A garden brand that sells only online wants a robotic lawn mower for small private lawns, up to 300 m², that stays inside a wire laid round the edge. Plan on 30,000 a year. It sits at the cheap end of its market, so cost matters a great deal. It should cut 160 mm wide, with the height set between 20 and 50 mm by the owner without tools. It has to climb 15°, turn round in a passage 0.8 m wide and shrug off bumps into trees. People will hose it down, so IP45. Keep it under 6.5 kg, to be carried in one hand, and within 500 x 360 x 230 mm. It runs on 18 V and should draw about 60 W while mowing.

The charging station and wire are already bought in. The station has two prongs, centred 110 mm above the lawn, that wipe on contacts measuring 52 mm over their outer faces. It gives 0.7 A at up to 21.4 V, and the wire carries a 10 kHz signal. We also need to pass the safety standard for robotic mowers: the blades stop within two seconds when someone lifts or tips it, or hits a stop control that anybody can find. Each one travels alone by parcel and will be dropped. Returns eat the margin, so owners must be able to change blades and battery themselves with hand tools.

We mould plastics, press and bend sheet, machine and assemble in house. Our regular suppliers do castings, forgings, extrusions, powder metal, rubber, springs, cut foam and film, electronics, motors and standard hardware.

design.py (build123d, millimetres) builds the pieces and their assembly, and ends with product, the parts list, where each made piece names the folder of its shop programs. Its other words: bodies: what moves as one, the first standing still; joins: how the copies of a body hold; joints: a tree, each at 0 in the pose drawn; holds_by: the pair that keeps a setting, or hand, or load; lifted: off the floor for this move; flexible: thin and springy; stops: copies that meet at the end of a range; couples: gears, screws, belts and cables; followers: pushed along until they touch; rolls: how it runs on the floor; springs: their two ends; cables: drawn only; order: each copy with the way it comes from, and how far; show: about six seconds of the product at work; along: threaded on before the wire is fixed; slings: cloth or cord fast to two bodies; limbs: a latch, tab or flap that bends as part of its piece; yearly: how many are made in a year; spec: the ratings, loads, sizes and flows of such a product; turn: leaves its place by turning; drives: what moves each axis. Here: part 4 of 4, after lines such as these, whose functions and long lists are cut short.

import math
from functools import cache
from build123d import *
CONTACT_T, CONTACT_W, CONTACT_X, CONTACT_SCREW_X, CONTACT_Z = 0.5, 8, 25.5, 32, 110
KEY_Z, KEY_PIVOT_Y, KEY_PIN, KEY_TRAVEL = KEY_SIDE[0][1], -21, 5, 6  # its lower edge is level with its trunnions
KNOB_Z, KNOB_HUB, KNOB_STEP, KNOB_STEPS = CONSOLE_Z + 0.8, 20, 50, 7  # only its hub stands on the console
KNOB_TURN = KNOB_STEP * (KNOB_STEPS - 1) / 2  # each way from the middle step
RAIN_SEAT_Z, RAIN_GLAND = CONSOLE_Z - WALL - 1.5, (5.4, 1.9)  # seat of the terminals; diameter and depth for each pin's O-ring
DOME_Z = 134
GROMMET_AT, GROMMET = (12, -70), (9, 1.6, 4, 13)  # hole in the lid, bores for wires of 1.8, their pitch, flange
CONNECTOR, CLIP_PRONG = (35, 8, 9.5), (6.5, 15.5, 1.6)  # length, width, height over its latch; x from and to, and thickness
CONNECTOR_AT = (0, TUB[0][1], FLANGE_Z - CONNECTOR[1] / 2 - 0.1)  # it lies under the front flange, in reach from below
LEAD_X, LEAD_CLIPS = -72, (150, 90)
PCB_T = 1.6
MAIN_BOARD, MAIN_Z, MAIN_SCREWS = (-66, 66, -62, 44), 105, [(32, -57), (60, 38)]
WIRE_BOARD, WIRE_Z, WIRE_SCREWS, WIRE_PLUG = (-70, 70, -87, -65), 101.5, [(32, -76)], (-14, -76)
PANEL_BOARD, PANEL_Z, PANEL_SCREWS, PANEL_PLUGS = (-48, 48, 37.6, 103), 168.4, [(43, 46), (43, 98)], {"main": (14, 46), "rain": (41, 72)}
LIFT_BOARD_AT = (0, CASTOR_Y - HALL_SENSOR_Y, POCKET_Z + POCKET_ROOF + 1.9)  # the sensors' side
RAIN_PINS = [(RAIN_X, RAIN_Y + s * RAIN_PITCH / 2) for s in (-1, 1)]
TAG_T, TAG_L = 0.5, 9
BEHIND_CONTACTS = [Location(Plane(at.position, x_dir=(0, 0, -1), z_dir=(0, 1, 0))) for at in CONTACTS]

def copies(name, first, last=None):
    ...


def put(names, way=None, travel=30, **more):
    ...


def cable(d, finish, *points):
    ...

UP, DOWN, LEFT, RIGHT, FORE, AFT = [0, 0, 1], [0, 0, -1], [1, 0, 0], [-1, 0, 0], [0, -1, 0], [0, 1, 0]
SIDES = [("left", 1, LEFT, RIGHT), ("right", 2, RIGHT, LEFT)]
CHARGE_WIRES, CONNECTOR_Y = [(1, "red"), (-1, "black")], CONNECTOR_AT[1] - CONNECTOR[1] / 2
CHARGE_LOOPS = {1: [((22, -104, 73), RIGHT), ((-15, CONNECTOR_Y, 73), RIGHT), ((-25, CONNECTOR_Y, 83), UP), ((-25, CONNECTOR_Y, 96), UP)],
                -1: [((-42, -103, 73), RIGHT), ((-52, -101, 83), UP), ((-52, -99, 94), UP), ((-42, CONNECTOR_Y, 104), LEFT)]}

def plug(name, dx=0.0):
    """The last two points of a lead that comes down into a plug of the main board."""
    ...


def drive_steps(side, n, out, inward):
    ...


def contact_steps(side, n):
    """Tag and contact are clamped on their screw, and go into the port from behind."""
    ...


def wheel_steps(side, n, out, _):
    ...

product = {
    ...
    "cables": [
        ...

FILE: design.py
        cable(4, "light grey", ((*WIRE_PLUG, WIRE_Z + PCB_T + 0.5), UP), ((*WIRE_PLUG, MAIN_Z + 11), UP), ((-14, -66, 126), AFT), *plug("boundary")),
        cable(4, "light grey", ((0, LIFT_BOARD_AT[1] - 9, LIFT_BOARD_AT[2] + PCB_T + 2), FORE), ((0, 216, 113), FORE), ((-45, 188, 108), (-1, -0.5, -0.1)),
              *(((LEAD_X, y + dy, 102), FORE) for y, dy in zip(LEAD_CLIPS, (6, -6))), ((-54, 50, 127), (1, -1.2, 0)), *plug("lift")),
        # The port's wires and the lid's wires hang in loops, so that their connector is mated below the chin and then pushed up into its clip
        *(cable(1.8, colour, ((s * CONTACT_SCREW_X, BEHIND_CONTACTS[0].position.Y + 1.3, CONTACT_Z - TAG_L), DOWN), ((s * CONTACT_SCREW_X, -104, 83), DOWN), *CHARGE_LOOPS[s],
                ((-CONNECTOR[0] / 2, CONNECTOR_Y, CONNECTOR_AT[2] - 1.8 * s), LEFT)) for s, colour in CHARGE_WIRES),
        *(cable(1.8, colour, ((CONNECTOR[0] / 2, CONNECTOR_Y, CONNECTOR_AT[2] + 1.8 * s), LEFT), ((26 + 1.5 * s, CONNECTOR_Y, 96), DOWN), ((26 + 1.5 * s, CONNECTOR_Y, 82), DOWN), ((35, CONNECTOR_Y - 1, 73 + 1.5 * s), LEFT),
                ((44 - 1.5 * s, -102.5, 82), UP), ((44 - 1.5 * s, -102.5, 118), UP), ((38 - 1.5 * s, -92 - s, 135), (-0.5, 0.8, 0.6)), ((GROMMET_AT[0] + 9, y - 2, DOME_Z + 9), (-1, 0.4, 0)),
                ((GROMMET_AT[0], y, DOME_Z + 1.5), DOWN), ((GROMMET_AT[0], y, DOME_Z - 4.5), DOWN), ((GROMMET_AT[0] + 9, y, 122.5), LEFT),  # inside, 200 mm of wire let the lid stand beside the tub
                ((34 + 1.5 * s, -54, 123), AFT), ((34 + 1.5 * s, 2, 123), AFT), ((23, 13 + 1.5 * s, 123), RIGHT), ((12 - 1.5 * s, 2, 123), FORE), ((12 - 1.25 * s, -47, 124), FORE), *plug("charge", -1.25 * s))
          for s, colour in CHARGE_WIRES for y in [GROMMET_AT[1] - s * GROMMET[2] / 2]),
        *(cable(1.2, "white", ((x, y + s * TAG_L, RAIN_SEAT_Z - 1.3), (0, s, 0)), ((x, y + s * (TAG_L + 5), 168.5), DOWN), ((50, PANEL_PLUGS["rain"][1] + s * 5, 155), (-1, -s * 0.8, 0)),
                ((PANEL_PLUGS["rain"][0], PANEL_PLUGS["rain"][1] + s, PANEL_Z - 7), UP), ((PANEL_PLUGS["rain"][0], PANEL_PLUGS["rain"][1] + s, PANEL_Z - 0.5), UP)) for s, (x, y) in zip((-1, 1), RAIN_PINS)),
    ],
    "order": [
        put("Tub-1"),
        *(step for side in SIDES for step in drive_steps(*side)),
        put("Bellows-1", UP, 50), put("Cup guide-1", UP, 50), put("Ramp sleeve-1", UP, 70), put(copies("Large washer", 1, 3), UP, 70), put(copies("Guide screw", 1, 3), UP, 80),
        put("Motor cup-1", UP, 110), put("Motor O-ring-1", UP, 110), put(["Cutter motor-1", "Cutter shaft-1"], UP, 120), put("Blade shield-1", DOWN), put("Clamp ring-1", DOWN), put(copies("Cutter screw", 1, 4), DOWN),
        put("Cutter hub-1", DOWN), put("Hub washer-1", DOWN), put("Disc screw-4", DOWN),
        put("Guide cap-1", UP), put("Height gear-1", UP), put(copies("Small screw", 1, 3), UP),
        put("Castor bush-2", DOWN),
        {"group": "castor", "steps": [put("Castor fork-1"), put("Castor stem-1", UP), put("Castor wheel-1", DOWN, 50), put("Castor axle-1", RIGHT, 45), put("Axle clip-1", FORE, 12),
                                      {"group": "tower", "steps": [put("Castor tower-1"), put("Castor bush-1", DOWN)]},
                                      put("@tower", UP, 40), put("Stem clip-1", RIGHT, 20), put("Castor spring-1", UP), put("Magnet-2", UP)]},
        put("@castor", DOWN, 50), put(copies("Case screw", 41, 43), DOWN, 90),
        put(["Main board-1", "Boundary board-1", "Hall board-1"], UP, 50), put(copies("Small screw", 5, 12), UP),
        put("Seal cord-1", UP, 45),

        {"group": "lid", "steps": [
            put("Lid-1"), put(["Display window-1", "Vent membrane-1"], UP), put("Keypad foil-1", UP), put("Grommet-1", UP), put(copies("Rain O-ring", 1, 2), UP), put("Rain block-1", UP), put(copies("Rain pin", 1, 2), UP),
            put(copies("Ring terminal", 3, 4), DOWN, 70), put(copies("Terminal nut", 3, 4), DOWN, 70), put("Key mat-1", DOWN, 70), put("Panel board-1", DOWN, 70),
            put(copies("Small screw", 13, 16), DOWN, 70), put("Detent spring-1", DOWN, 70), put("Detent ball-1", DOWN, 60), put("Knob pinion-1", DOWN, 80), put(["Knob O-ring-1", "Stem O-ring-1"], UP),
            put("Height knob-1", UP), put("Small screw-4", DOWN, 90), put("Key spring-1", UP),
            {"group": "key", "steps": [put("Stop key-1"), put("Magnet-1", UP)]}, put("@key", UP, 40), put(copies("Large washer", 4, 7), UP, 40), put(copies("Small screw", 17, 20), UP, 40)]},
        # The lid goes on with knob and sleeve each turned to its lowest stop, which times the gears; they are drawn at the middle step
        put("@lid", UP, 60), put(copies("Case screw", 9, 20), UP),
        put("Battery pad-1", DOWN, 60), put(["Battery-1", "Battery ribbon-1", "Battery plug-1"], DOWN, 60), put("Hatch gasket-1", DOWN), put("Battery hatch-1", DOWN), put(copies("Case screw", 21, 24), DOWN),
        {"group": "shell", "steps": [
            put("Body-1"),
            {"group": "port", "steps": [put("Charging port-1"), *(step for side, n, _, _ in SIDES for step in contact_steps(side, n)), put(copies("Terminal nut", 1, 2), FORE, 40)]},
            put("@port", path=[[0, 45, 0], [0, 0, -100]]), put(copies("Small screw", 24, 25), DOWN, 80),
            {"group": "hood", "steps": [put("Hood-1"), put("Handle grip-1", DOWN), put(copies("Small screw", 21, 23), DOWN)]},
            put("@hood", UP, 70), put("Deck-1", UP, 50), put(copies("Case screw", 25, 36), DOWN, 130)]},
        put("@shell", UP, 170), put(copies("Case screw", 37, 40), DOWN, 110), put("Charge connector-1", DOWN, 60),
        *(step for side in SIDES for step in wheel_steps(*side)),
        {"group": "disc", "steps": [put("Blade disc-1"), put(copies("Disc insert", 1, 3), DOWN), put(copies("Blade", 1, 3), DOWN), put(copies("Blade screw", 1, 3), DOWN)]},
        put("@disc", DOWN, 25), put(copies("Disc screw", 1, 3), DOWN, 25),
    ],
    "show": [
        {"move": {"knob": KNOB_TURN}, "seconds": 0.7}, {"move": {"knob": -2 * KNOB_STEP}, "seconds": 1},
        {"move": {"cutter": -2880, "roll": 500}, "seconds": 2, "steady": True},
        {"move": {"cutter": -3960, "castor.turn": 80}, "seconds": 0.7, "steady": True},
        {"move": {"cutter": -5760, "roll": 800, "castor.turn": 0}, "seconds": 1.2, "steady": True},
        {"move": {"stop key": KEY_TRAVEL}, "seconds": 0.3}, {"move": {"stop key": 0}, "seconds": 0.3},
    ],
    "spec": {"grams": 5500, "volts": 18, "watts": 60, "ip": 45, "size": [320, 450, 200]},
}
